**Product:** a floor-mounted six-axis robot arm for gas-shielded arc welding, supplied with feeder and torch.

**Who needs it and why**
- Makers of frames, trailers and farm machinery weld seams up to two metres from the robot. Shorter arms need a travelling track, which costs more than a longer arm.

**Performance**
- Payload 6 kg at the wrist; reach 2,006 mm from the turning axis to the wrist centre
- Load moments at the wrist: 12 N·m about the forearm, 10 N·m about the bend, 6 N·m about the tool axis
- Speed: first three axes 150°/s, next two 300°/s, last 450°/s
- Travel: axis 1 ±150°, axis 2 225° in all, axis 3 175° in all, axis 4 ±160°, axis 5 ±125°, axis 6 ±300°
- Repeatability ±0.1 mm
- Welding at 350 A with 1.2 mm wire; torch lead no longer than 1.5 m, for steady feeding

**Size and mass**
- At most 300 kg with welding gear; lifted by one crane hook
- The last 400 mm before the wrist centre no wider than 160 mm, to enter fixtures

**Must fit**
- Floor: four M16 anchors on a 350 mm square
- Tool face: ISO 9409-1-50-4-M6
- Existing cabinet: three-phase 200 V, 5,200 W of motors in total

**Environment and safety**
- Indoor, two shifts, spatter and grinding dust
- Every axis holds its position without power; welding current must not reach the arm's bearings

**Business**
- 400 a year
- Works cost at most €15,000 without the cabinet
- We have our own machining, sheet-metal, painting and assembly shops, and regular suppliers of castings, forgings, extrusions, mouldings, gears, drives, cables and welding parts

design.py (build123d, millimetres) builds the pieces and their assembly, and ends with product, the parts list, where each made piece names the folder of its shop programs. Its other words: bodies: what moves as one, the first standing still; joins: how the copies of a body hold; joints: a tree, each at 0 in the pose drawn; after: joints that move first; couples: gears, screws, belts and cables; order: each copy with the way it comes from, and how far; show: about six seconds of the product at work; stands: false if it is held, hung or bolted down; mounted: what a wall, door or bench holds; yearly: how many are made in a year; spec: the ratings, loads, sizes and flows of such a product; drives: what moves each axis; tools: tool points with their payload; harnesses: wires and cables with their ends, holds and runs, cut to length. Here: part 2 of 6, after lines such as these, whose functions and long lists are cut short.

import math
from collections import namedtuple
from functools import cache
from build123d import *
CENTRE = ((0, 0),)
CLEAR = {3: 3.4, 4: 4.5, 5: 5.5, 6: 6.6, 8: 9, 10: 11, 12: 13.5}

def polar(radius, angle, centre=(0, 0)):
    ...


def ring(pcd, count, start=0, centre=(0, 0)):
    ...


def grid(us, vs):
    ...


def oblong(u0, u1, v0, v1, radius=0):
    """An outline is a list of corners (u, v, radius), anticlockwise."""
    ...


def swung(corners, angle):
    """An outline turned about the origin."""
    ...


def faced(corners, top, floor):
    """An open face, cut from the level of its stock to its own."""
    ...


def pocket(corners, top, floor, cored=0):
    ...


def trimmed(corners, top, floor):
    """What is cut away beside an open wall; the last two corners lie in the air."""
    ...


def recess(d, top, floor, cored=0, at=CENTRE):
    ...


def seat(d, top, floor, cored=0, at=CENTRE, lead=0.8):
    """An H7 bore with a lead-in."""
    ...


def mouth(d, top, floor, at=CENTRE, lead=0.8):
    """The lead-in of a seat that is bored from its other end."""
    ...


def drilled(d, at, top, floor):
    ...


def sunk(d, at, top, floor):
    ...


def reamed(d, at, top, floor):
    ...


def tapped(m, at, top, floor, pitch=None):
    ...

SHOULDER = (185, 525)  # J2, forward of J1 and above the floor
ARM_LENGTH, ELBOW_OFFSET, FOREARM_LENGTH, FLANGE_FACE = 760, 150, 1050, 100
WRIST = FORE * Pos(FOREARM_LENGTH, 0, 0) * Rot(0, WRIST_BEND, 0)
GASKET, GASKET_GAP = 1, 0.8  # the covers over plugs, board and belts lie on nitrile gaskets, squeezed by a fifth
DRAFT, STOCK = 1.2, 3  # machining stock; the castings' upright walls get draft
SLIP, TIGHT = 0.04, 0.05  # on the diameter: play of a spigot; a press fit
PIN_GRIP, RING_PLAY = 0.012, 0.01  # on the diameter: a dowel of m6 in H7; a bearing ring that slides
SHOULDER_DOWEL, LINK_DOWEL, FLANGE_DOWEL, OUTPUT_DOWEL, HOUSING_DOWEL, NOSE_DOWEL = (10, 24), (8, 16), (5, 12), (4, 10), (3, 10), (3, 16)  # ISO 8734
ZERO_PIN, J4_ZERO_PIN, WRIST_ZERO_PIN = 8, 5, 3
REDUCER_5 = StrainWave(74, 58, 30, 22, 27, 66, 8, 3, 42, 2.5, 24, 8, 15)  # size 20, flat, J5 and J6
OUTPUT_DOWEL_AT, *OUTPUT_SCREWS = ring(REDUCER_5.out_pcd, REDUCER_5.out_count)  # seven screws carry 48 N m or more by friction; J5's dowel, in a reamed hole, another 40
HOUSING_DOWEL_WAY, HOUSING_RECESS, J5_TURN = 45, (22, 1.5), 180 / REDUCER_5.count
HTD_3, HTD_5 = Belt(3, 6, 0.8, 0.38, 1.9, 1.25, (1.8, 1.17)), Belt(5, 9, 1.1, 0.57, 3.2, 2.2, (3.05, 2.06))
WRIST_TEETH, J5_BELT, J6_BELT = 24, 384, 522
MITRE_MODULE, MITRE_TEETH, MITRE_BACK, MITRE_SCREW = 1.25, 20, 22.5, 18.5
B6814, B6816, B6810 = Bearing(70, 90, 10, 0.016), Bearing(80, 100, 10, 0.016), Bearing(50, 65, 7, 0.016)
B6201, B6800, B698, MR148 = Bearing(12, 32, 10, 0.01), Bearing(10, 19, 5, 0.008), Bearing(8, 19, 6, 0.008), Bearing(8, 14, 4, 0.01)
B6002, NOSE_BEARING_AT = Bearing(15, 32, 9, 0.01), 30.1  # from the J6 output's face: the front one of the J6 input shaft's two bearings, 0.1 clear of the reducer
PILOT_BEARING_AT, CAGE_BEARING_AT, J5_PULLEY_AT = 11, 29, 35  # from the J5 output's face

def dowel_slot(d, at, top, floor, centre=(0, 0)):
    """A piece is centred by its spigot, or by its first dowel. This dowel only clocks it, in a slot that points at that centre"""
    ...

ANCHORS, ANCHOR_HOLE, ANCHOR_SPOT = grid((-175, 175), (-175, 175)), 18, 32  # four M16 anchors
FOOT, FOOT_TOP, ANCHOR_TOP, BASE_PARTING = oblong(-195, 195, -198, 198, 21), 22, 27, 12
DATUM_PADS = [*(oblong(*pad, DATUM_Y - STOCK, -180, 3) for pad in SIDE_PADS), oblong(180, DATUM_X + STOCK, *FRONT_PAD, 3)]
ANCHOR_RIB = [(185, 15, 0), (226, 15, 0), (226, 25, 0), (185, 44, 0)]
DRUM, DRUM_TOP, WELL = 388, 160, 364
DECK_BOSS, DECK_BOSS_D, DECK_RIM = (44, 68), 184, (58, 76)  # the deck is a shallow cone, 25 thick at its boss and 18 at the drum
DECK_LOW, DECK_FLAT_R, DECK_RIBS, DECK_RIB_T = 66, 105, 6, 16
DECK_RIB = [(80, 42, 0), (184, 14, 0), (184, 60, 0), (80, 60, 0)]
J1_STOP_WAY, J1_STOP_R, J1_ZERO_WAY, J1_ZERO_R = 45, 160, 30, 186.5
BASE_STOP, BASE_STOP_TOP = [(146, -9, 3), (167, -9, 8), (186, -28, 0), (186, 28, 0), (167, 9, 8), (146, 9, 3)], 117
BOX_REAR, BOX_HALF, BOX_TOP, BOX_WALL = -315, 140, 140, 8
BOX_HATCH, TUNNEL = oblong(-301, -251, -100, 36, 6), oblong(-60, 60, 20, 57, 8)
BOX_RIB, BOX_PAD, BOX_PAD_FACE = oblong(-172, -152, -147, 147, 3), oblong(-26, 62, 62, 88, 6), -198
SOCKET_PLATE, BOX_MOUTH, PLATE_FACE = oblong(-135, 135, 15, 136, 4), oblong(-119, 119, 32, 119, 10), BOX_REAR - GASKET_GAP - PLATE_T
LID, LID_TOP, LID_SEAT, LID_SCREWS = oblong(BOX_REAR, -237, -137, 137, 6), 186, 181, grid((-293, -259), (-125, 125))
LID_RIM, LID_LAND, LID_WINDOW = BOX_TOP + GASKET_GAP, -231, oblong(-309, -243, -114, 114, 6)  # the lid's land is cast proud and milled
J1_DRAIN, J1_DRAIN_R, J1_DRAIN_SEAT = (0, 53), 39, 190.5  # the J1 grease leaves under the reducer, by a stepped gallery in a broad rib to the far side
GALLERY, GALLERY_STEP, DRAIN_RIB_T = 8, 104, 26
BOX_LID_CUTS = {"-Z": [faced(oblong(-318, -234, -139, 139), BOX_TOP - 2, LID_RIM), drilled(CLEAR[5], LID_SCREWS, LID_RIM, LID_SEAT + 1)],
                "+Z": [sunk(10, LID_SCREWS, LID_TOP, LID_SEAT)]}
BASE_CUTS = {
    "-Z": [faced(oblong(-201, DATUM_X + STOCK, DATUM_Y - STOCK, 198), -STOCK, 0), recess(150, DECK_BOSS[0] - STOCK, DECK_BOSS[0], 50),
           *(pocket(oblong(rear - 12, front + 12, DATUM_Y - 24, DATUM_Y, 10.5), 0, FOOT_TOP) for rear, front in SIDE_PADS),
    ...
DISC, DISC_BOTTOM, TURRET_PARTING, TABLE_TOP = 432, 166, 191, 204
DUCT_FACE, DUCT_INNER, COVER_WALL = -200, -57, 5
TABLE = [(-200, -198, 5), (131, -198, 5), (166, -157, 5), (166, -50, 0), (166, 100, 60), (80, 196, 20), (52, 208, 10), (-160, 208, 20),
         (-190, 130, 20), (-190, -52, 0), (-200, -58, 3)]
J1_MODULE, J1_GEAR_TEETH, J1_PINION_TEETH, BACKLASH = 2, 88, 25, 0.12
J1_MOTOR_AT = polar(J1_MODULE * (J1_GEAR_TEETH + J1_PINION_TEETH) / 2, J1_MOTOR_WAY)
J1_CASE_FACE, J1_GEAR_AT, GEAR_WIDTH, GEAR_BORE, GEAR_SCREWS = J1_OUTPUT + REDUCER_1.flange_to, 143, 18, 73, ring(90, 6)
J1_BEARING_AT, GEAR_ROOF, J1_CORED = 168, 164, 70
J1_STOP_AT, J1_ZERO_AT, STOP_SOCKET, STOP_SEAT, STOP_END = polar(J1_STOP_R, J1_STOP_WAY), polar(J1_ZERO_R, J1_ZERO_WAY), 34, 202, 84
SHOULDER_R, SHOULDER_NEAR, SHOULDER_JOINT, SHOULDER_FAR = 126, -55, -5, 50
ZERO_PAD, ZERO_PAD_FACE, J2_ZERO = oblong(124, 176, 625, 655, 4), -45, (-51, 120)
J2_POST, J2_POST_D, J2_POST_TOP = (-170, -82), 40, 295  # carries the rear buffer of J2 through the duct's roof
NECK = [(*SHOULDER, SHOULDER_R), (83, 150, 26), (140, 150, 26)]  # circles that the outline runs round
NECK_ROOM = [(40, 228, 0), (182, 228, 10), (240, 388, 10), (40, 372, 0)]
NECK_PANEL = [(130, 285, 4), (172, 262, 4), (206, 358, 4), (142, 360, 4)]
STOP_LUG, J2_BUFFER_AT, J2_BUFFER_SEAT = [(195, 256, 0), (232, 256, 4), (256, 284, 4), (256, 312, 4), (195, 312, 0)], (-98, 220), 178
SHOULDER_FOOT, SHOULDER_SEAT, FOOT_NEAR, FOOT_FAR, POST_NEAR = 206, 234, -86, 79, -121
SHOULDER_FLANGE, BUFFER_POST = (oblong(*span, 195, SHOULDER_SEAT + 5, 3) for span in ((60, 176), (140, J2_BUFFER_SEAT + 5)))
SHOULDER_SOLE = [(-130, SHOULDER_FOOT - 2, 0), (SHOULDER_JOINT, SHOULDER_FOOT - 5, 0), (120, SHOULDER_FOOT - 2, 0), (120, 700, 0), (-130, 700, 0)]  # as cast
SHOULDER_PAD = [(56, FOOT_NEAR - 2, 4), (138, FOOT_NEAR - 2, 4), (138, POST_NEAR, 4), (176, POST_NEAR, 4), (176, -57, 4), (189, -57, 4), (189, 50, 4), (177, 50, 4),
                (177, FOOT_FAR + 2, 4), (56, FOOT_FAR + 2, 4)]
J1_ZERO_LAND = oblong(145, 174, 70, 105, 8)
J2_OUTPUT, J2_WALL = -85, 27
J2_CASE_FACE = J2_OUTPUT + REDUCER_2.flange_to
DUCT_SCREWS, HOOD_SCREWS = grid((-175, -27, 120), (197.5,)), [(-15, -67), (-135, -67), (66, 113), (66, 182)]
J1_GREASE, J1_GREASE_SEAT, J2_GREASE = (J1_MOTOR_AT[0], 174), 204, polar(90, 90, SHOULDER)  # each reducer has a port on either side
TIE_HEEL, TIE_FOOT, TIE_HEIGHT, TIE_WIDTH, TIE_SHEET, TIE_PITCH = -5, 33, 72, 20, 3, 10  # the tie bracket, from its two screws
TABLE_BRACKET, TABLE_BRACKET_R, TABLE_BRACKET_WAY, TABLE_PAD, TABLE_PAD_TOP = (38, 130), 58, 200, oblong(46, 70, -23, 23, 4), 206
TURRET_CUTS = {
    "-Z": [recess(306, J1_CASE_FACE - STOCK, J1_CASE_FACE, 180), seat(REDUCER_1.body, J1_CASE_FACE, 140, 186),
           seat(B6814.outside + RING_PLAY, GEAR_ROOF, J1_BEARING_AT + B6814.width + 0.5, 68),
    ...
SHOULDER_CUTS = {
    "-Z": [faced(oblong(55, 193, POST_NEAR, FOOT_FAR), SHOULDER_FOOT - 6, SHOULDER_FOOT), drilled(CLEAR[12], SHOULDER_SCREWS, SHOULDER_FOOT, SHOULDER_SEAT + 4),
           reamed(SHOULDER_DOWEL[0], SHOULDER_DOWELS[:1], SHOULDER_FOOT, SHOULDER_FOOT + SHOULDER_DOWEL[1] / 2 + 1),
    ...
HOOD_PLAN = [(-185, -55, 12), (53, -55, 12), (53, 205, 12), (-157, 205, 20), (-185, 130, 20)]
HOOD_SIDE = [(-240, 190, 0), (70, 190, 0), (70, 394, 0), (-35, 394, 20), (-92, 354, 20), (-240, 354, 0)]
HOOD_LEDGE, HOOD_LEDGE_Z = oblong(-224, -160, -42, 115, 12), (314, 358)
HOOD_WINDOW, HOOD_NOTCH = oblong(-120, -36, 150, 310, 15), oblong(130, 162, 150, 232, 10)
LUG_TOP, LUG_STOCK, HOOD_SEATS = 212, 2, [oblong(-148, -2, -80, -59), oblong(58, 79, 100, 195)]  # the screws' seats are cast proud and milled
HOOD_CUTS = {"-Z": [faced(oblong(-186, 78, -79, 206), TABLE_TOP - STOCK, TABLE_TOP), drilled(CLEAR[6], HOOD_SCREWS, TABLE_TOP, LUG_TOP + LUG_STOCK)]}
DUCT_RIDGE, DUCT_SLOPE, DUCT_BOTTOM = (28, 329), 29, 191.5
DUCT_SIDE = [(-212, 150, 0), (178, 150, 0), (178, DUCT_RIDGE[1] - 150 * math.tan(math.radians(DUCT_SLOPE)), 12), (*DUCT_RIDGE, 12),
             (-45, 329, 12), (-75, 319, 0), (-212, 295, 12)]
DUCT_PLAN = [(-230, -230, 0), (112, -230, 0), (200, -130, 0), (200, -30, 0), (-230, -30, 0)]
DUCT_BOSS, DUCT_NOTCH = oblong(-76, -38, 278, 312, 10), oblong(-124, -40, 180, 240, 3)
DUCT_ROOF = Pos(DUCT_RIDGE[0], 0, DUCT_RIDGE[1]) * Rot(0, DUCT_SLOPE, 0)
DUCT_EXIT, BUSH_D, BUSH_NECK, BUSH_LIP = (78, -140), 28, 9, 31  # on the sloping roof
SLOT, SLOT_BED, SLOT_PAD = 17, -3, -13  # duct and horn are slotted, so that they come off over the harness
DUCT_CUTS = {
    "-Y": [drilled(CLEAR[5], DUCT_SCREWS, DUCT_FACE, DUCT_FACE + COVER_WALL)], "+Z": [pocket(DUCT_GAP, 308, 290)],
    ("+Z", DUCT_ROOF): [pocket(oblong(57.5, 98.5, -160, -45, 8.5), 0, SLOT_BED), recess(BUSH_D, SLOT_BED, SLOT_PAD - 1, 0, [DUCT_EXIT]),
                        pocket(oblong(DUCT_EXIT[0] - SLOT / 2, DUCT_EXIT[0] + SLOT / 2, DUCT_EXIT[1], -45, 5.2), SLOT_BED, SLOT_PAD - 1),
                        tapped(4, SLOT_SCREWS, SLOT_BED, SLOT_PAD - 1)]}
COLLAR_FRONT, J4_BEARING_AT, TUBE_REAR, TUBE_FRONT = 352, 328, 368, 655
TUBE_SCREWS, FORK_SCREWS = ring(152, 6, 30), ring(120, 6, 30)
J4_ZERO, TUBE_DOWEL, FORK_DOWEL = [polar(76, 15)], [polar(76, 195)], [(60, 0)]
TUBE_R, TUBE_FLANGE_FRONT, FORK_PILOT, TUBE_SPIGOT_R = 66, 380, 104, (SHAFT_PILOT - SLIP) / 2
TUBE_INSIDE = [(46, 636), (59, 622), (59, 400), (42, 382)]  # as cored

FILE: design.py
TUBE = [(42, TUBE_REAR - 4), (TUBE_SPIGOT_R, TUBE_REAR - 4, 0.8), (TUBE_SPIGOT_R, TUBE_REAR), (83, TUBE_REAR, 1), (83, TUBE_FLANGE_FRONT, 1),
        (69, TUBE_FLANGE_FRONT), (69, 390), (TUBE_R, 400), (TUBE_R, 618), (70, 634), (70, TUBE_FRONT, 1), (FORK_PILOT / 2 - SLIP / 2, TUBE_FRONT),
        (FORK_PILOT / 2 - SLIP / 2, TUBE_FRONT + 3.5, 0.8), (46, TUBE_FRONT + 3.5), *TUBE_INSIDE]
TUBE_CUTS = {"-X": [drilled(CLEAR[6], TUBE_SCREWS + J4_ZERO, TUBE_REAR, TUBE_FLANGE_FRONT), dowel_slot(FLANGE_DOWEL[0], *TUBE_DOWEL, TUBE_REAR, TUBE_REAR + 7)],
             "+X": [tapped(6, FORK_SCREWS, TUBE_FRONT, 640), reamed(FLANGE_DOWEL[0], FORK_DOWEL, TUBE_FRONT, TUBE_FRONT - 6)]}

J5_AT = (FOREARM_LENGTH, 0)
FORK_ROWS = [(672, 52, 52, 2), (700, 52, 52, 2.1), (728, 58, 53, 3), (756, 62, 57, 3.6), (790, 64, 63, 3.8), (840, 64, 62, 3.8), (900, 64, 59, 4),
             (960, 64, 56, 4.2), (1020, 64, 53, 4.5), (1070, 64, 52, 4.6), (1110, 64, 52, 4.6)]  # x, half width, half height, fullness
FORK_SIDE, FORK_GAP, CHEEK_R, FORK_FLANGE, FORK_SEAT = 50, 37, 50, (69, 686), 667
FORK_NECK, FORK_ROOM, FORK_WINDOW = 68, oblong(-34, 34, -46, 46, 12), oblong(765, 920, -27, 27, 5)
J5_MOTOR_X, J6_MOTOR_X = (FOREARM_LENGTH - (belt - WRIST_TEETH * HTD_3.pitch) / 2 for belt in (J5_BELT, J6_BELT))
MOTOR_PLATE, MOTOR_PLATE_SEAT, MOTOR_PLATE_SCREWS = (44, 77, 4), 43, grid((-12, 12), (-33, 33))
FORK_COVER_SCREWS, RETAINER_SCREWS = grid((788, 935, 1005), (-37, 37)), ring(73, 4, 45, J5_AT)
J5_OUTPUT, J6_BELT_AT, FORK_TIE = 22, 61, (0, -6 - TIE_FOOT)
J5_CASE_FACE, J5_SCREWS, J5_ZERO, J6_ZERO = J5_OUTPUT + REDUCER_5.flange_from, ring(REDUCER_5.pcd, REDUCER_5.count), 43, [(36, 0)]
J5_DOWEL, J6_DOWEL = [polar(REDUCER_5.pcd / 2, -HOUSING_DOWEL_WAY - J5_TURN, J5_AT)], [polar(REDUCER_5.pcd / 2, -HOUSING_DOWEL_WAY)]
# The J5 input shaft runs in the output's hub and in the cage, with 0.2 of end play. The pulley stands outside the cage, so the belt slips off under the cover
CAGE_FOOT, CAGE_RIM, CAGE_TOP, CAGE_R, PULLEY_BOSS = J5_OUTPUT + REDUCER_5.flange_to, 54, J5_OUTPUT + J5_PULLEY_AT, REDUCER_5.flange / 2, 0.5
CAGE_FLOOR, CAGE_LIP, CAGE_SEAT_R = J5_OUTPUT + REDUCER_5.length + 0.2, J5_OUTPUT + CAGE_BEARING_AT + B6800.width + 0.2, (B6800.outside + RING_PLAY) / 2
J5_BELT_AT = CAGE_TOP + PULLEY_BOSS + 1.5 + HTD_3.width / 2
CAGE = [(REDUCER_5.body / 2, CAGE_FOOT, 0.3), (CAGE_R, CAGE_FOOT, 0.3), (CAGE_R, CAGE_RIM, 0.5), (29.5, CAGE_RIM), (25, CAGE_TOP - 1), (11, CAGE_TOP), (8.3, CAGE_TOP),
        (8.3, CAGE_LIP), (CAGE_SEAT_R, CAGE_LIP), (CAGE_SEAT_R, CAGE_FLOOR, 0.3), (REDUCER_5.body / 2, CAGE_FLOOR)]
CAGE_CUTS = {"+Y": [drilled(CLEAR[3], J5_SCREWS, CAGE_RIM, CAGE_FOOT)]}


def fork_side_cuts(side, motor_x):
    """What both flanks of the fork share: the cover's face, two scallops and the bed of a motor plate."""
    return [faced(oblong(726, 1102, -60, 60), side * (FORK_SIDE + 4), side * FORK_SIDE), pocket(oblong(694, 740, -40, 40, 11), side * (FORK_SIDE + 4), side * FORK_SIDE),
            *(pocket(oblong(FORK_SEAT, 694, z - 10.5, z + 10.5, 4.2), side * 68, side * 45.5) for z in (-30, 30)),
            pocket(oblong(motor_x - 25, motor_x + 25, -39, 39, 4.2), side * FORK_SIDE, side * MOTOR_PLATE_SEAT),
            tapped(4, [(motor_x + x, z) for x, z in MOTOR_PLATE_SCREWS], side * MOTOR_PLATE_SEAT, side * 32),
            tapped(4, FORK_COVER_SCREWS, side * FORK_SIDE, side * 41)]


def fork_top_cuts(side):
    """Top and underside: a scallop, the scoop that clears the wrist's nose, stepped round the J5 seat, and half the depth of the gap."""
    return [pocket(oblong(FORK_SEAT, 694, -10.5, 10.5, 4.2), side * 70, side * 53.5),
            *(pocket([(936, -42.5, 40), (end, -42.5, 8.5), (end, 42.5, 8.5), (936, 42.5, 40)], side * top, side * floor) for end, top, floor in ((1030, 58, 36), (1018, 36, 22))),
            pocket([(953, -FORK_GAP, 36), (1120, -FORK_GAP, 11), (1120, FORK_GAP, 11), (953, FORK_GAP, 36)], side * 54, -side, 8)]


FORK_CUTS = {
    "+Y": [*fork_side_cuts(1, J5_MOTOR_X), recess(2 * CAGE_R + 2, FORK_SIDE, J5_CASE_FACE, 0, [J5_AT]),
           mouth(REDUCER_5.body, J5_CASE_FACE, 31, [J5_AT], 0.5), tapped(3, [(FOREARM_LENGTH + x, z) for x, z in J5_SCREWS], J5_CASE_FACE, 35),
           reamed(WRIST_ZERO_PIN, [(FOREARM_LENGTH - J5_ZERO, 0)], FORK_SIDE, FORK_GAP - 3), reamed(HOUSING_DOWEL[0], J5_DOWEL, J5_CASE_FACE, FORK_GAP - 2)],
    "-Y": [*fork_side_cuts(-1, J6_MOTOR_X), seat(B6810.outside - B6810.grip, -FORK_SIDE, B6810.width - FORK_SIDE, 0, [J5_AT], 0.5),
           recess(61, B6810.width - FORK_SIDE, -31, 0, [J5_AT]), seat(REDUCER_5.body, 32, J5_CASE_FACE + 1, 0, [J5_AT], 0), tapped(3, RETAINER_SCREWS, -FORK_SIDE, -42)],
    "+Z": fork_top_cuts(1), "-Z": fork_top_cuts(-1),
    "-X": [faced(oblong(-70, 70, -70, 70), TUBE_FRONT - 4, TUBE_FRONT), seat(FORK_PILOT, TUBE_FRONT, TUBE_FRONT + 4, 64),
           drilled(CLEAR[6], FORK_SCREWS, TUBE_FRONT, FORK_SEAT), tapped(4, ring(TIE_PITCH, 2, 0, FORK_TIE), TUBE_FRONT + 4, 669),
           dowel_slot(FLANGE_DOWEL[0], *FORK_DOWEL, TUBE_FRONT, TUBE_FRONT + 7)]}
FORK_COVER, FORK_COVER_TOP, FORK_COVER_SEAT = [(746, -9, 24), (800, -6, 40), (*J5_AT, 46), (800, 6, 40), (746, 9, 24)], 70, 55
FORK_RIM, FORK_PANEL = FORK_SIDE + GASKET_GAP, 15  # the raised panel stands in from the rim
FORK_LUGS = [oblong(x - 8, x + 8, *sorted((z * 0.8, z * 1.5)), 7) for x, z in FORK_COVER_SCREWS]
FORK_COVER_CUTS = {"-Y": [faced(oblong(720, 1098, -48, 48), FORK_SIDE - 2, FORK_RIM), drilled(CLEAR[4], FORK_COVER_SCREWS, FORK_RIM, 66),
                          recess(32, 64, 67.3, 0, grid((J6_MOTOR_X, J5_MOTOR_X, FOREARM_LENGTH), (0,)))],  # these clear the pulleys wherever the core lay
                   "+Y": [sunk(8, FORK_COVER_SCREWS, 68, FORK_COVER_SEAT)]}

# ================================================================ wrist: origin on J5, x along J6
WRIST_R, WRIST_SIDE, NOSE_R, NOSE_FRONT, J6_OUTPUT = 49, 36, 41, 63, 86
WRIST_NOSE = [(0, 10), (30, 10), (35.8, 51), (NOSE_R, 59), (NOSE_R, NOSE_FRONT + 4), (0, NOSE_FRONT + 4)]
J6_CASE_FACE, TRUNNION_PILOT, TRUNNION_SCREWS, WRIST_WEB = J6_OUTPUT - REDUCER_5.flange_to, 35, ring(43, 4, 45), 16.8
J6_BEARING_AT, J6_CASE_REAR, WRIST_PLUG_SEAT = MITRE_BACK + 1, J6_OUTPUT - REDUCER_5.length, -44
WRIST_CUTS = {
    "+Y": [pocket(oblong(-62, 57, -62, 62, 11), WRIST_SIDE + 4, WRIST_SIDE), recess(REDUCER_5.body + 2, WRIST_SIDE, J5_OUTPUT + 2),
           seat(REDUCER_5.out, J5_OUTPUT + 2, J5_OUTPUT, lead=0.5), drilled(CLEAR[4], OUTPUT_SCREWS, J5_OUTPUT, WRIST_WEB),
           reamed(WRIST_ZERO_PIN, [(-J5_ZERO, 0)], WRIST_SIDE, WRIST_SIDE - 6), reamed(OUTPUT_DOWEL[0], [OUTPUT_DOWEL_AT], J5_OUTPUT, WRIST_WEB - 1)],
    "-Y": [pocket(oblong(-62, 57, -62, 62, 11), -WRIST_SIDE - 4, -WRIST_SIDE), recess(34, -WRIST_SIDE, WRIST_WEB), seat(TRUNNION_PILOT, -WRIST_SIDE, -21, 34, lead=0.5),
           tapped(3, TRUNNION_SCREWS, -WRIST_SIDE, -28)],
    "+X": [faced(oblong(-42, 42, -42, 42), NOSE_FRONT + 3, NOSE_FRONT), seat(REDUCER_5.flange, NOSE_FRONT, J6_CASE_FACE, lead=0.5),
           recess(REDUCER_5.body + 0.5, J6_CASE_FACE, J6_CASE_REAR - 0.5), seat(B6201.outside + RING_PLAY, J6_CASE_REAR - 0.5, J6_BEARING_AT, lead=0.5), recess(28, J6_BEARING_AT, 8),
           tapped(3, ring(REDUCER_5.pcd, 8, 22.5), J6_CASE_FACE, 52), reamed(NOSE_DOWEL[0], J6_DOWEL, J6_CASE_FACE, J6_CASE_FACE - 5)],
    "-Z": [sunk(16, CENTRE, -WRIST_R, WRIST_PLUG_SEAT), drilled(9, CENTRE, WRIST_PLUG_SEAT, -15), tapped(10, CENTRE, WRIST_PLUG_SEAT, -34, 1)]}  # the mitre gears run in 15 g of grease
J6_SPACER_END = J6_OUTPUT - NOSE_BEARING_AT - B6002.width
J6_SPACER = [(13, J6_BEARING_AT + B6201.width, 0.3), (15.95, J6_BEARING_AT + B6201.width, 0.5), (15.95, J6_SPACER_END, 0.3), (13, J6_SPACER_END, 0.3)]
TRUNNION_IN, TRUNNION_OUT = -MITRE_BACK, -FORK_SIDE
J5_JOURNAL_R, CROSS_SEAT_R, END_PLAY = (B6810.bore - RING_PLAY) / 2, (B698.outside + RING_PLAY) / 2, 0.1
TRUNNION = [(CROSS_SEAT_R, TRUNNION_OUT, 0.3), (J5_JOURNAL_R, TRUNNION_OUT, 0.5), (J5_JOURNAL_R, -42.5), (27, -42.5, 0.3), (27, -WRIST_SIDE, 0.3),
            (TRUNNION_PILOT / 2 - SLIP / 2, -WRIST_SIDE), (TRUNNION_PILOT / 2 - SLIP / 2, TRUNNION_IN, 0.5), (CROSS_SEAT_R, TRUNNION_IN, 0.3),
            (CROSS_SEAT_R, TRUNNION_IN - B698.width), (8, TRUNNION_IN - B698.width), (8, TRUNNION_OUT + B698.width + END_PLAY),
            (CROSS_SEAT_R, TRUNNION_OUT + B698.width + END_PLAY)]
TRUNNION_CUTS = {"-Y": [drilled(CLEAR[3], TRUNNION_SCREWS, TRUNNION_OUT, -WRIST_SIDE)]}
CROSS_END_R, CROSS_JOURNAL_R = (B698.bore - SLIP / 2) / 2, (B698.bore + B698.grip) / 2
CROSS_SHAFT = [(0, -65.5), (CROSS_END_R, -65.5, 0.5), (CROSS_END_R, TRUNNION_OUT), (CROSS_JOURNAL_R, TRUNNION_OUT + 0.5), (CROSS_JOURNAL_R, TRUNNION_OUT + B698.width),
               (5, TRUNNION_OUT + B698.width), (5, TRUNNION_IN - B698.width), (CROSS_JOURNAL_R, TRUNNION_IN - B698.width), (CROSS_JOURNAL_R, TRUNNION_IN - 0.5),
               (CROSS_END_R, TRUNNION_IN), (CROSS_END_R, -10, 0.5), (0, -10)]
CROSS_SHAFT_CUTS = {"+X": [pocket(oblong(y - 3.25, y + 3.25, -9, 9, 2.2), 4, 3.5) for y in (-53.5, -18.5)]}
RETAINER = (61, 81, 2)
CAP_SEAT = 73
NOSE_CAP = [(37.1, NOSE_FRONT + 0.3, 0.3), (NOSE_R, NOSE_FRONT + 0.3, 0.5), (NOSE_R, J6_OUTPUT - 2.5, 1), (REDUCER_5.body / 2, J6_OUTPUT - 2.5, 0.3),
            (REDUCER_5.body / 2, J6_OUTPUT - REDUCER_5.flange_from, 0.5), (37.1, J6_OUTPUT - REDUCER_5.flange_from)]
# One dowel runs from the wrist through the reducer's flange into the cap, which carries the zeroing hole of J6
NOSE_CAP_CUTS = {"+X": [drilled(CLEAR[3], ring(REDUCER_5.pcd, 8, 22.5), J6_OUTPUT - 2.5, J6_OUTPUT - REDUCER_5.flange_from),
                        sunk(6, ring(REDUCER_5.pcd, 8, 22.5), J6_OUTPUT - 2.5, CAP_SEAT), reamed(WRIST_ZERO_PIN, J6_ZERO, J6_OUTPUT - 2.5, 77)],
                 "-X": [dowel_slot(NOSE_DOWEL[0], *J6_DOWEL, J6_OUTPUT - REDUCER_5.flange_from, 70.5)]}
TOOL_SCREWS, TOOL_DOWEL, TOOL_RECESS, FLANGE_FLOOR = ring(50, 4, 45), [(0, 25)], 31.5, 90  # ISO 9409-1-50-4-M6
FLANGE = [(REDUCER_5.out / 2, J6_OUTPUT - 1.5, 0.3), (39, J6_OUTPUT - 1.5, 0.5), (39, 95, 0.8), (31.5, 95), (31.5, FLANGE_FACE, 0.5),
          (TOOL_RECESS / 2, FLANGE_FACE, 0.5), (TOOL_RECESS / 2, FLANGE_FLOOR), (7, FLANGE_FLOOR), (7, J6_OUTPUT), (REDUCER_5.out / 2, J6_OUTPUT)]
FLANGE_CUTS = {"+X": [drilled(CLEAR[4], OUTPUT_SCREWS, FLANGE_FLOOR, J6_OUTPUT), tapped(6, TOOL_SCREWS, FLANGE_FACE, 82), dowel_slot(OUTPUT_DOWEL[0], OUTPUT_DOWEL_AT, FLANGE_FLOOR, J6_OUTPUT - 1),
                      reamed(6, TOOL_DOWEL, FLANGE_FACE, 93), reamed(WRIST_ZERO_PIN, J6_ZERO, FLANGE[2][1], J6_OUTPUT - 2.5)]}

# ================================================================ torch, in the wrist's frame
BRACKET_BACK, BRACKET_TOP, BRACKET_WIDTH, HIP, WAIST = 108, 84, 60, 26, 18  # hip and waist clear the fork at both ends of J5
ANGLE = [(BRACKET_BACK, -36, 0), (120, -36, 0), (120, 72, 0), (208, 72, 0), (208, BRACKET_TOP, 0), (BRACKET_BACK, BRACKET_TOP, 0)]  # 120 x 100 x 12
SPACER = [(0, FLANGE_FACE - 2.5), (TOOL_RECESS / 2 - 0.05, FLANGE_FACE - 2.5, 0.5), (TOOL_RECESS / 2 - 0.05, FLANGE_FACE), (34, FLANGE_FACE, 0.5),
          (34, BRACKET_BACK, 0.5), (0, BRACKET_BACK)]
SPACER_CUTS = {"+X": [drilled(CLEAR[6], TOOL_SCREWS, BRACKET_BACK, FLANGE_FACE), drilled(6.1, TOOL_DOWEL, BRACKET_BACK, FLANGE_FACE)]}
CLAMP_SCREWS, SLEEVE_BUSH = grid((150, 186), (-10, 10)), [(3.1, -11.5), (4, -11.5), (4, 0), (6.5, 0), (6.5, 1.5), (3.1, 1.5)]
BACK_FLANK = [(9, -44, 0), (HIP, -23.5, 0), (HIP, 23.5, 0), (WAIST, 33, 8.5), (WAIST, 96, 0), (45, 96, 0), (45, -44, 0)]
TOP_FLANK = [(110, WAIST, 0), (220, WAIST, 0), (220, 45, 0), (110, 45, 0)]
BRACKET_CUTS = {
    "-X": [*(trimmed([(s * y, z, r) for y, z, r in BACK_FLANK], BRACKET_BACK, 121) for s in (1, -1)),
           drilled(8.1, TOOL_SCREWS, BRACKET_BACK, 120), sunk(6.1, TOOL_DOWEL, BRACKET_BACK, 117.3)],  # the blind hole keeps the dowel in
    "+Z": [*(trimmed([(x, s * y, r) for x, y, r in TOP_FLANK], BRACKET_TOP, 71) for s in (1, -1)), drilled(CLEAR[6], CLAMP_SCREWS, BRACKET_TOP, 72)]}
TORCH_AXIS, SENSOR_SHANK, CLAMP_SPAN, CLAMP_SLIT = 137, 48, (135, 200), 2
CLAMP = [(-WAIST, BRACKET_TOP, 1), (WAIST, BRACKET_TOP, 1), (WAIST, 102, 12), (40, 120, 3), (40, 150, 2), (13, 168, 3), (-13, 168, 3),
         (-31, 150, 3), (-31, 122, 3), (-WAIST, 106, 12)]
PINCH_SCREWS, PINCH_SEAT = grid((152, 183), (32,)), 147
CLAMP_CUTS = {"+X": [seat(SENSOR_SHANK, CLAMP_SPAN[1], CLAMP_SPAN[0] - 1, 0, [(0, TORCH_AXIS)])], "-Z": [tapped(6, CLAMP_SCREWS, BRACKET_TOP, 99)],
              "+Z": [sunk(10, PINCH_SCREWS, 162, PINCH_SEAT), sunk(CLEAR[5], PINCH_SCREWS, PINCH_SEAT, TORCH_AXIS), tapped(5, PINCH_SCREWS, TORCH_AXIS, 125)]}
# The sensor's head carries the power pin in an insulating bush. A spring seats it in the housing's cone, and the pin stands clear of the clamped shank
SENSOR_REAR, SENSOR_SPRING, PIN_END, PIN_FLANGE, TORCH_FACE, NUT_FRONT, TORCH_SPIGOT, NUT_THREAD = 130, (150, 218), 97, 240, 252, 258, 20, 48
SENSOR = [(16, SENSOR_REAR), (SENSOR_SHANK / 2, SENSOR_REAR, 1), (SENSOR_SHANK / 2, 200), (32, 200, 2), (32, 226), (29, 229), (23, 229), (23, 226), (29, 220), (29, 204),
          (21, 204), (21, SENSOR_SPRING[0]), (16, SENSOR_SPRING[0])]
SENSOR_HEAD = [(11, SENSOR_SPRING[1]), (28, SENSOR_SPRING[1], 0.5), (28, 221), (23, 226), (19, 226), (19, 232), (34, 232, 1), (34, 239, 1), (26, 239), (26, 237), (11, 237)]
SENSOR_BUSH = [(7, 214), (11, 214, 1), (11, 237), (26, 237), (26, PIN_FLANGE), (7, PIN_FLANGE)]
SENSOR_BOOT = [(27, 229), (29, 229), (30, 230.5), (29, 232), (27, 232), (28.5, 230.5)]
POWER_PIN = [(3, PIN_END), (7, PIN_END, 1), (7, PIN_FLANGE), (NUT_THREAD / 2, PIN_FLANGE), (NUT_THREAD / 2, TORCH_FACE, 1), (TORCH_SPIGOT / 2, TORCH_FACE, 0.8),
             (TORCH_SPIGOT / 2, 243), (3, 243)]
# The union nut pulls the torch's collar flat on the pin's face; an O-ring seals the gas, and an index pin clocks the neck
TORCH_COLLAR, TORCH_RING_AT, INDEX_AT, INDEX_PIN, BODY_FRONT = 255, 247.5, [(0, 17.5)], (4, 8), 292
TORCH_NUT = [(NUT_THREAD / 2, PIN_FLANGE + 0.5, 0.5), (27, PIN_FLANGE + 0.5, 0.5), (27, NUT_FRONT, 2), (20.3, NUT_FRONT), (20.3, TORCH_COLLAR), (NUT_THREAD / 2, TORCH_COLLAR)]
NECK_D, NECK_WALL, NECK_START, NECK_STRAIGHT, NECK_BEND_R, NECK_ANGLE, NECK_END, NECK_THREAD = 16, 3, 270, 45, 100, 45, 52, 14
NECK_SLEEVE, NECK_GUARD = 18, (20, 2, 36)  # insulation over the live neck, and a dead steel tube over that beside the arc
# The live body lies inside the insulating nut and two half shells of laminate, which are bonded over it after brazing
CORE_R, CORE_FRONT, SHELL_R, SHELL_FLAT, BOND = 13, 288, 20, (267, 17), 0.05
TORCH_BODY = [(3, 243.5), (TORCH_SPIGOT / 2 - SLIP / 2, 243.5, 0.8), (TORCH_SPIGOT / 2 - SLIP / 2, TORCH_FACE), (22.5, TORCH_FACE, 0.3), (22.5, TORCH_COLLAR, 0.3),
              (CORE_R, TORCH_COLLAR), (CORE_R, CORE_FRONT, 0.5), (NECK_D / 2 + 0.05, CORE_FRONT, 0.5), (NECK_D / 2 + 0.05, NECK_START), (3, NECK_START)]
TORCH_BODY_CUTS = {"-X": [reamed(INDEX_PIN[0], INDEX_AT, TORCH_FACE, TORCH_COLLAR + 1)]}
BODY_SHELL = [(CORE_R + BOND, TORCH_COLLAR, 0.5), (SHELL_R, TORCH_COLLAR, 0.3), (SHELL_R, BODY_FRONT, 1.5), (NECK_SLEEVE / 2 + 0.2, BODY_FRONT),
              (NECK_SLEEVE / 2 + 0.2, CORE_FRONT + 0.5), (CORE_R + BOND, CORE_FRONT + 0.5)]
BODY_SHELL_CUTS = {"+Y": [pocket(oblong(SHELL_FLAT[0], BODY_FRONT + 12, -22, 22, 10.5), SHELL_R, SHELL_FLAT[1])],
                   "-Y": [pocket(oblong(TORCH_COLLAR - 4, BODY_FRONT + 4, -24, 24, 10.5), -SHELL_R, BOND)]}
# The torch lead arches in a corrugated conduit. Its two sockets sit in insulating boots, which cover the live brass and take the conduit's ends
LEAD_D, BOOT_WALL, BOOT_R, BOOT_LENGTH, BOOT_TAIL, BOOT_STRETCH = 16, 4, 16, 40, 20, 0.06
OUTLET_BOOT, TORCH_BOOT = (20, 22), (14, SENSOR_REAR - PIN_END)  # the brass that each is pushed on: diameter and length
TORCH = WRIST * Pos(0, 0, TORCH_AXIS)
TIP = TORCH * Pos(NECK_START + NECK_STRAIGHT, 0, -NECK_BEND_R) * Rot(0, NECK_ANGLE, 0) * Pos(0, 0, NECK_BEND_R)  # x from the end of the bend
NOZZLE_THREAD, GAS_HOLE_AT, LINER_GUIDE, LINER_SCREW_AT, WIRE_LINER = 18, 76.5, 79, 83.5, (4, 1.6)
NOZZLE_END, TIP_LENGTH, TIP_THREAD = 134, 40, 8  # the standard M6 x 40 contact tip ends 2 inside the nozzle
TIP_END = NOZZLE_END - 2
TIP_REAR, TIP_SEAT = TIP_END - TIP_LENGTH, TIP_END - TIP_LENGTH + TIP_THREAD
DIFFUSER_COLLAR = NECK_END + 4  # it is tightened on the neck's end, metal on metal; the insulator is screwed on afterwards
INSULATOR = [(9.1, NECK_GUARD[2], 0.3), (11, NECK_GUARD[2], 0.8), (11, 61, 0.3), (NOZZLE_THREAD / 2, 61), (NOZZLE_THREAD / 2, 72, 0.7), (6, 72), (6, DIFFUSER_COLLAR),
             (9.1, DIFFUSER_COLLAR)]
DIFFUSER = [(2.5, 40), (6, 40, 1.2), (6, NECK_END), (NECK_D / 2, NECK_END), (NECK_D / 2, DIFFUSER_COLLAR, 0.3), (6, DIFFUSER_COLLAR), (6, 72), (5.3, 73), (5.3, TIP_SEAT, 0.5),
            (3, TIP_SEAT), (3, TIP_REAR - 2), (2.5, TIP_REAR - 2), (2.5, TIP_REAR - 3.5), (2.1, TIP_REAR - 3.65), (2.1, LINER_GUIDE + 0.15), (2.5, LINER_GUIDE)]
DIFFUSER_RELIEF = (9.6, NECK_END - 2.5, NECK_END)
DIFFUSER_CUTS = {"+Z": [drilled(2.5, [(GAS_HOLE_AT, 0)], 5.3, -5.3), tapped(3, [(LINER_SCREW_AT, 0)], 5.3, 0.5)],
                 "+X": [pocket(oblong(y, y + 10, -8, 8, 3.2), TIP_SEAT, TIP_SEAT - 7) for y in (-14.5, 4.5)]}
NOZZLE = [(9.2, 61, 0.3), (10.5, 61, 0.3), (10.5, 110), (10, 110), (9, NOZZLE_END, 0.4), (7, NOZZLE_END), (7, 106), (8.5, 104), (8.5, 74), (NOZZLE_THREAD / 2, 74),
          (NOZZLE_THREAD / 2, 63.5), (9.2, 63.5)]
CONTACT_TIP = [(0.7, TIP_REAR, 0.7), (3, TIP_REAR, 0.5), (3, TIP_SEAT), (4, TIP_SEAT), (4, TIP_END - 8), (2.5, TIP_END), (0.7, TIP_END)]  # for 1.2 wire
STICK_OUT = 150

# ================================================================ wire feeder: z = 0 on its tilted bracket
FEED_TAIL, FEED_FRONT, FEED_HALF, FEED_BEND = oblong(-112, 10, -37, 37, 5), 220, 48, 5
NEAR_CHEEK = [(0, -9, 0), (0, -24, 2), (34, -52, 3), (26, -88, 3), (100, -101, 3), (118, -24, 3), (FEED_FRONT, -24, 3), (FEED_FRONT, -9, 0)]
FAR_CHEEK = [(0, -9, 0), (0, -24, 3), (FEED_FRONT, -24, 3), (FEED_FRONT, -9, 0)]
FEET, FOOT_SIZE, FOOT_SCREWS = (-16, 136), (20, 74, 30), (-24, -4)
FOOT_CUTS = {"+Z": [drilled(CLEAR[6], grid((0,), FOOT_SCREWS), FOOT_SIZE[2], 0)]}
HOOK_FRONT, HOOK_CENTRE, HOOK_R, HOOK_TURN, HOOK_WIDTH, HOOK_SHEET = -42, -182, 26, 175, 60, 3
HOOK_HOLE, HOOK_HOLE_TURN = 6, 85
HOOK_SCREWS, NUT_BAR, NUT_BAR_T = grid((-98, -58), (0,)), oblong(-112, -44, -15, 15), 16
NUT_BAR_CUTS = {"+Z": [tapped(6, HOOK_SCREWS, 0, -NUT_BAR_T - 2)]}
HOSE_BLOCK_AT, HOSE_BLOCK, HOSE_BLOCK_T, HOSE_HOLE, HOSE_SCREWS = 52, oblong(-10, 10, 2, 38), 12, (32, 6), (8, 22)
HOSE_BLOCK_CUTS = {"-Z": [tapped(4, grid((0,), HOSE_SCREWS), 0, HOSE_BLOCK_T + 2)], "+X": [drilled(6.1, [HOSE_HOLE], 10, -10)]}  # it guides the gas hose
FEEDER, FEEDER_Y, WIRE_LINE, OUTLET_END = oblong(-25, 145, FOOT_SIZE[2], 153, 5), (-75, -25, 5), (-45, 104), 228
FEED_KNOBS, FEED_ROLLS, FEED_MOTOR = (-8, 130), grid((35, 85), (88.9, 119.1)), Pos(212, 41, 138) * Rot(0, -11, 0)
GEAR_CASE_SCREWS, VALVE_STUD = [(60, 76), (60, 130)], (-35, 38)
WELD_TAB, WELD_FACE, WELD_STUD, WELD_LUG = oblong(-57, -33, 64, 100, 3), 157, (-45, 76), 0.8  # the terminal of the welding cable
GAS_IN, GAS_OUT, VALVE_SIDE, OUTLET_PORT, GAS_BORE = (184, 23), (214, 23), -18, 196, 4
FEED_SOCKET = (45, 85, 77)  # x, z and y of the mouth
OUTLET_COVER, OUTLET_COVER_HOLE = (145, 176.5, 188, OUTLET_END - OUTLET_BOOT[1]), 14  # hood, collar, grip and end, from the frame to the torch lead's boot


# ================================================================ features
def on(side, u=0, v=0, level=0, turn=0):
    """A place whose z points to a side such as "-Y"; its x is u, turned about z."""
    k = "XYZ".index(side[1])
    origin = [u, v]
    origin.insert(k, level)
    normal = [(i == k) * (1 if side[0] == "+" else -1) for i in range(3)]
    return Location(Plane(origin, (0, 1, 0) if k == 0 else (1, 0, 0), normal)) * Rot(0, 0, turn)


def closed(arcs):
    """The face inside a chain of corners and arcs (start, middle, end), joined by straight lines."""
    edges = []
    for arc, after in zip(arcs, arcs[1:] + arcs[:1]):
        if len(arc) == 3:
            edges.append(Edge.make_three_point_arc(*arc))
        if (after[0] - arc[-1]).length > 1e-6:
            edges.append(Edge.make_line(arc[-1], after[0]))
    return Face(Wire(edges))

def outline(corners, inset=0):
    """A polygon with rounded corners, drawn in by inset."""
    arcs = []
    for before, corner, after in zip(corners[-1:] + corners, corners, corners[1:] + corners[:1]):
        at = Vector(corner[:2])
        come, go = (at - Vector(before[:2])).normalized(), (Vector(after[:2]) - at).normalized()
        half = math.atan2(come.cross(go).Z, come.dot(go)) / 2
        inward = Vector(0, 0, 1).cross(come + go).normalized()
        at += inward * (inset / math.cos(half))
        radius = max(corner[2] - math.copysign(1, half) * inset, 0) if corner[2] else 0
        leg, rise = radius * abs(math.tan(half)), math.copysign(radius, half) * (1 / math.cos(half) - 1)
        arcs.append([at - come * leg, at + inward * rise, at + go * leg] if radius else [at])
    return closed(arcs)


def girdle(circles, inset=0):
    """The outline that runs anticlockwise round circles (u, v, radius); a negative radius is a hollow."""
    ways = [math.degrees(math.atan2(b[1] - a[1], b[0] - a[0]) - math.acos((a[2] - b[2]) / math.dist(a[:2], b[:2])))
            for a, b in zip(circles, circles[1:] + circles[:1])]
    arcs = []
    for circle, come, go in zip(circles, ways[-1:] + ways, ways):
        turn = (go - come) % 360 - 360 * (circle[2] < 0)
        arcs.append([Vector(polar(circle[2] - inset, come + turn * k / 2, circle)) for k in range(3)])
    return closed(arcs)


def disc(d, at=(0, 0)):
    return Face(Wire.make_circle(d / 2, Plane((*at, 0))))


def prism(axis, shape, start, end, draft=0, edge=0):
    """An outline drawn along an axis from level start to end. It narrows by draft, and its far edge is rounded."""
    face = shape if isinstance(shape, Face) else outline(shape)
    side = "-+"[end > start] + axis
    if side in ("-X", "+Y", "-Z"):
        face = face.mirror(Plane.XZ)
    with BuildPart() as part:
        extrude(face if face.normal_at().Z > 0 else -face, abs(end - start), taper=draft)
        if edge:
            fillet(part.faces().filter_by(Plane.XY).sort_by(Axis.Z)[-1].edges(), edge)
    return on(side, level=start) * part.part


def chamfered(profile):
    """The points of a turned outline, with its chamfers."""
    points = []
    for before, corner, after in zip(profile[-1:] + profile, profile, profile[1:] + profile[:1]):
        if len(corner) == 2:
            points.append(corner)
        else:
            points += [tuple(c + (o - c) * corner[2] / math.dist(corner[:2], other[:2]) for c, o in zip(corner[:2], other)) for other in (before, after)]
    return points


def turned(profile, axis="Z", at=(0, 0)):
    with BuildPart() as part:
        with BuildSketch(Plane.XZ):
            with BuildLine():
                Polyline(chamfered(profile), close=True)
            make_face()
        revolve(axis=Axis.Z)
    return on("+" + axis, *at) * part.part


def rods(axis, d, places, start, end, draft=0, edge=0):
    return [prism(axis, disc(d, at), start, end, draft, edge) for at in places]


def cut(shapes):
    add(shapes, mode=Mode.SUBTRACT)


def trim(shape):
    add(shape, mode=Mode.INTERSECT)


def pilot_hole(feature):
    """The drill under a tap or reamer, and how much deeper its full diameter goes."""
    return (round((feature.size[0] - feature.size[1]) * 10 + 0.01) / 10, 2 * feature.size[1]) if feature.kind == "tap" else (feature.size - 0.2, 1)


def machine(sides):
    """Takes the faces, seats and holes of each side off the part that is being built."""
    for key, features in sides.items():
        side, place = key if isinstance(key, tuple) else (key, Location())
        axis, up = side[1], 1 if side[0] == "+" else -1
        for feature in features:
            top, floor = feature.top + up * 0.5, feature.floor
            if feature.kind in ("face", "pocket", "wall"):
                cut(place * prism(axis, feature.size, floor, top))
                continue
            r = (feature.size[0] if feature.kind == "tap" else feature.size) / 2
            mouth = [(r + feature.lead + 0.5, top), (r, feature.top - up * feature.lead)] if feature.lead else [(r, top)]
            end = [(r, floor - up), (0, floor - up)] if feature.kind == "drill" else [(r, floor), (0, floor)]
            if feature.kind in ("tap", "ream"):
                drill, deeper = pilot_hole(feature)
                end = [(r, floor), (drill / 2, floor), (drill / 2, floor - up * deeper), (0, floor - up * (deeper + drill / 2 * math.tan(math.radians(20))))]
            tool = turned([(0, top), *mouth, *end], axis)
            cut([place * Pos(on("+" + axis, *at).position) * tool for at in feature.at])


def section(x, half_width, half_height, fullness):
    """A rounded section across X: an ellipse at fullness 2, nearly square at 6."""
    halves = []
    for way in (1, -1):
        points = []
        for k in range(17):
            c, s = polar(1, 180 * k / 16)
            reach = (abs(c) ** fullness + abs(s) ** fullness) ** (-1 / fullness)
            points.append(Vector(x, way * half_width * c * reach, way * half_height * s * reach))
        halves.append(Edge.make_spline(points, [(0, 0, way), (0, 0, -way)], parameters=list(range(17))))
    return Wire(halves)


def flank(module, teeth, backlash):
    """Root to tip of an involute flank of 20 degrees: radius, and angle from the middle of the tooth."""
    pitch, pressure = module * teeth / 2, math.radians(20)
    base, root, tip = pitch * math.cos(pressure), pitch - 1.25 * module, pitch + module
    half = (math.pi * module / 2 - backlash) / (2 * pitch) + math.tan(pressure) - pressure
    rolls = [(r, math.acos(min(base / r, 1))) for r in (root, max(base, root + 0.25 * module), pitch, tip)]
    return [(r, math.degrees(half - math.tan(roll) + roll)) for r, roll in rolls]


def gear_outline(module, teeth):
    arcs = []
    for k in range(teeth):
        rising, falling = ([Vector(polar(r, 360 * k / teeth + way * angle)) for r, angle in flank(module, teeth, BACKLASH)] for way in (-1, 1))
        arcs += [rising[:1], rising[1:], falling[:0:-1], falling[:1]]
    return closed(arcs)


# ================================================================ base
@cache
def base_form():
    with BuildPart() as base:
        for shape, top in ((FOOT, FOOT_TOP), *((pad, FOOT_TOP - 2) for pad in DATUM_PADS)):
            add(prism("Z", shape, BASE_PARTING, top, DRAFT, 2))
            add(prism("Z", shape, BASE_PARTING, -STOCK, DRAFT))
        add(prism("Z", disc(DRUM), BASE_PARTING, DRUM_TOP + STOCK, DRAFT, 2))
        add(prism("Z", BOX_RIB, BASE_PARTING, BOX_TOP - 6, DRAFT))
        add(prism("Z", oblong(BOX_REAR - 6, -100, -BOX_HALF, BOX_HALF, 8), BASE_PARTING, BOX_TOP - 1, DRAFT, 3))
        add(prism("Z", oblong(BOX_REAR - 6, LID_LAND, -BOX_HALF, BOX_HALF, 8), BASE_PARTING, BOX_TOP + STOCK, DRAFT))
        add(prism("Z", oblong(BOX_REAR - 5, -100, -BOX_HALF - 3, BOX_HALF + 3, 8), BASE_PARTING, 30, DRAFT, 2))
        add(rods("Z", 37, ANCHORS, FOOT_TOP - 4, ANCHOR_TOP + 2, 5))
        with PolarLocations(0, 4, 45):
            add(prism("Y", ANCHOR_RIB, -7, 7))
        with BuildPart(mode=Mode.SUBTRACT):  # the well of the J1 reducer
            add(turned([(0, DECK_LOW), (DECK_FLAT_R, DECK_LOW), (WELL / 2 - 3, DECK_RIM[1], 4), (WELL / 2, DRUM_TOP + STOCK + 1), (0, DRUM_TOP + STOCK + 1)]))
            cut(prism("Z", disc(DECK_BOSS_D), DECK_LOW - 1, DECK_BOSS[1], 60))
            cut(prism("Z", swung(BASE_STOP, J1_STOP_WAY + 180), DECK_LOW - 1, BASE_STOP_TOP, DRAFT))
    return base.part


@cache
def base_room():
    """The cable way from the connector box to the underside of the deck"""
    with BuildPart() as room:
        add(prism("X", oblong(BOX_WALL - BOX_HALF + 2, BOX_HALF - BOX_WALL - 2, 19, BOX_TOP - BOX_WALL, 6), BOX_REAR + 12, -120))
        cut([prism("Z", disc(DRUM), 0, BOX_TOP), prism("X", BOX_PAD, -170, BOX_PAD_FACE - STOCK)])
        add(prism("X", BOX_MOUTH, BOX_REAR - 10, BOX_REAR + 20))
        add(prism("X", TUNNEL, -220, -140))
        add(prism("Z", BOX_HATCH, 120, BOX_TOP + STOCK + 1))
        with BuildPart():
            add(turned([(0, -STOCK - 1), (WELL / 2, -STOCK - 1), (WELL / 2 - 2, DECK_RIM[0], 5), (DECK_BOSS_D / 2, DECK_BOSS[0] - STOCK), (0, DECK_BOSS[0] - STOCK)]))
            with PolarLocations(0, DECK_RIBS, 90):
                cut(prism("Y", DECK_RIB, -DECK_RIB_T / 2, DECK_RIB_T / 2))
            cut(prism("X", DECK_RIB, -DRAIN_RIB_T / 2, DRAIN_RIB_T / 2))
        add(prism("Z", disc(52), 30, DECK_BOSS[1] + 1))
    return room.part


def make_base():
    with BuildPart() as base:
        add(base_form())
        cut(base_room())
        machine(BASE_CUTS)
        cut(rods("Y", GALLERY, [J1_DRAIN], J1_DRAIN_SEAT, J1_DRAIN_R))
    return base.part


@cache
def box_lid_form():
    with BuildPart() as lid:
        add(prism("Z", LID, BOX_TOP - 2, LID_TOP, DRAFT, 2))
        with BuildPart(mode=Mode.SUBTRACT):
            add(prism("Z", outline([(x, y, 10) for x, y, _ in LID], 4), BOX_TOP - 3, LID_TOP - 4, 1.5, 3))
            for x, y in LID_SCREWS:
                cut(prism("Z", oblong(x - 8, x + 8, *sorted((y * 0.935, y * 1.2)), 7), LID_TOP, BOX_TOP - 4, 1.5))
    return lid.part


def make_box_lid():
    with BuildPart() as lid:
        add(box_lid_form())
        machine(BOX_LID_CUTS)
    return lid.part


# ================================================================ turret
@cache
def shoulder_form():
    with BuildPart() as shoulder:
        add([prism("Y", girdle(NECK), SHOULDER_JOINT, end, DRAFT, edge) for end, edge in ((SHOULDER_NEAR, 12), (SHOULDER_FAR - 2, 6))])
        add(prism("Y", disc(204, SHOULDER), SHOULDER_FAR - 4, SHOULDER_FAR + STOCK, DRAFT))
        add(prism("Y", NECK_PANEL, SHOULDER_NEAR + 4, SHOULDER_NEAR - 1.5, DRAFT))
        add([prism("Y", STOP_LUG, SHOULDER_JOINT, 20, DRAFT), prism("Y", ZERO_PAD, SHOULDER_JOINT, ZERO_PAD_FACE, DRAFT)])
        add([prism("Y", shape, SHOULDER_JOINT, end, DRAFT) for shape, end in ((SHOULDER_FLANGE, FOOT_NEAR), (SHOULDER_FLANGE, FOOT_FAR), (BUFFER_POST, POST_NEAR))])
        trim(prism("X", SHOULDER_SOLE, 0, 400))
    return shoulder.part


def shoulder_rooms():
    """The grease room of J2 and the hollow of the neck"""
    return [turned([(0, -60), (110, -60), (110, J2_CASE_FACE - STOCK), (90, J2_CASE_FACE - STOCK), (90, 0, 3), (116, 0, 6), (116, J2_WALL, 6), (52, J2_WALL),
                    (52, 60), (0, 60)], "Y", SHOULDER), prism("Y", NECK_ROOM, -38, 34)]


@cache
def table_form():
    with BuildPart() as table:
        add(prism("Z", disc(DISC), TURRET_PARTING, DISC_BOTTOM, DRAFT, 3))
        cut(prism("Z", disc(DISC - 24), DISC_BOTTOM - 1, 184, 3, 4))
        add([prism("Z", shape, TURRET_PARTING, TABLE_TOP, DRAFT) for shape in (TABLE, J1_ZERO_LAND)])
        add([prism("Z", SHOULDER_PAD, TURRET_PARTING, SHOULDER_FOOT + STOCK, DRAFT), prism("Z", oblong(70, 178, FOOT_NEAR, 105, 30), 188, 170, 3)])
        add(prism("Z", disc(262), 188, J1_CASE_FACE - STOCK, DRAFT))  # skirt on the J1 reducer
        add(prism("Z", disc(78, J1_MOTOR_AT), 188, 123, DRAFT, 4))  # round the pinion
        add(prism("Z", disc(166, J1_MOTOR_AT), 188, 165, DRAFT, 4))  # under the motor
        add([prism("Z", disc(68, J1_STOP_AT), 188, DISC_BOTTOM, 3, 3), prism("Z", disc(24, J1_ZERO_AT), 188, DISC_BOTTOM, 3)])
        add(prism("Z", oblong(J1_GREASE[0] - 10, J1_GREASE[0] + 10, 170, 201), 188, 165, 3))  # round the grease inlet
        add(prism("Z", swung(TABLE_PAD, TABLE_BRACKET_WAY), TABLE_TOP - 1, TABLE_PAD_TOP + STOCK, 3))
        add(prism("Z", disc(J2_POST_D + 2, J2_POST), TABLE_TOP - 1, J2_POST_TOP + STOCK, DRAFT))
    return table.part


@cache
def turret_room():
    """The gear room of J1"""
    with BuildPart() as room:
        add(turned([(0, 110), (95, 110), (95, GEAR_ROOF, 2), (J1_CORED / 2, GEAR_ROOF), (J1_CORED / 2, TABLE_TOP + 1), (0, TABLE_TOP + 1)]))
        add(prism("Z", disc(60, J1_MOTOR_AT), TABLE_TOP + 1, 130, 0, 4))
    return room.part


def make_turret():
    with BuildPart() as turret:
        add(table_form())
        cut(turret_room())
        machine(TURRET_CUTS)
    return turret.part


def make_shoulder():
    with BuildPart() as shoulder:
        add(shoulder_form())
        cut(shoulder_rooms())
        machine(SHOULDER_CUTS)
    return shoulder.part


def hood_body(inset):
    with BuildPart() as body:
        add(prism("Z", outline(HOOD_PLAN, inset), TABLE_TOP - STOCK - inset, 400, DRAFT))
        trim(prism("Y", outline(HOOD_SIDE, inset), -100, 250))
        add(prism("Z", outline(HOOD_LEDGE, inset), HOOD_LEDGE_Z[0] + inset, HOOD_LEDGE_Z[1] - inset, DRAFT, 3))
    return body.part


@cache
def hood_form():
    with BuildPart() as hood:
        add(hood_body(0))
        for x, y in HOOD_SCREWS:
            add(prism("Z", oblong(x - 11, x + 11, y - 11, y + 18, 6) if y < 0 else oblong(x - 19, x + 11, y - 11, y + 11, 6), TABLE_TOP - STOCK, LUG_TOP + LUG_STOCK, 3))
    return hood.part


@cache
def hood_room():
    with BuildPart() as room:
        add(hood_body(COVER_WALL))
        add(prism("Y", HOOD_WINDOW, -60, -40))
        add(prism("X", HOOD_NOTCH, 40, 60))
    return room.part


def make_hood():
    with BuildPart() as hood:
        add(hood_form())
        cut(hood_room())
        machine(HOOD_CUTS)
        cut([prism("Z", shape, LUG_TOP, LUG_TOP + LUG_STOCK + 1) for shape in HOOD_SEATS])
    return hood.part


def duct_body(inset):
    with BuildPart() as body:
        add(prism("Y", outline(DUCT_SIDE, inset), DUCT_INNER + inset, DUCT_FACE + inset, DRAFT, 3))
        trim(prism("Z", outline(DUCT_PLAN, inset), 140, 340))
    return body.part


@cache
def duct_form():
    with BuildPart() as duct:
        add(duct_body(0))
        add(prism("Y", DUCT_BOSS, DUCT_FACE + 2, DUCT_FACE - 14, 5, 7))
        cut(duct_body(COVER_WALL))
        add(DUCT_ROOF * prism("Y", oblong(DUCT_EXIT[0] - 24, DUCT_EXIT[0] + 24, SLOT_PAD + 1, -3.5, 3), DUCT_FACE + 4, DUCT_INNER))  # under the slot
        split(bisect_by=Plane.XY.offset(DUCT_BOTTOM))
        cut(prism("X", DUCT_NOTCH, 160, 190))
    return duct.part


def make_duct():
    with BuildPart() as duct:
        add(duct_form())
        machine(DUCT_CUTS)
    return duct.part
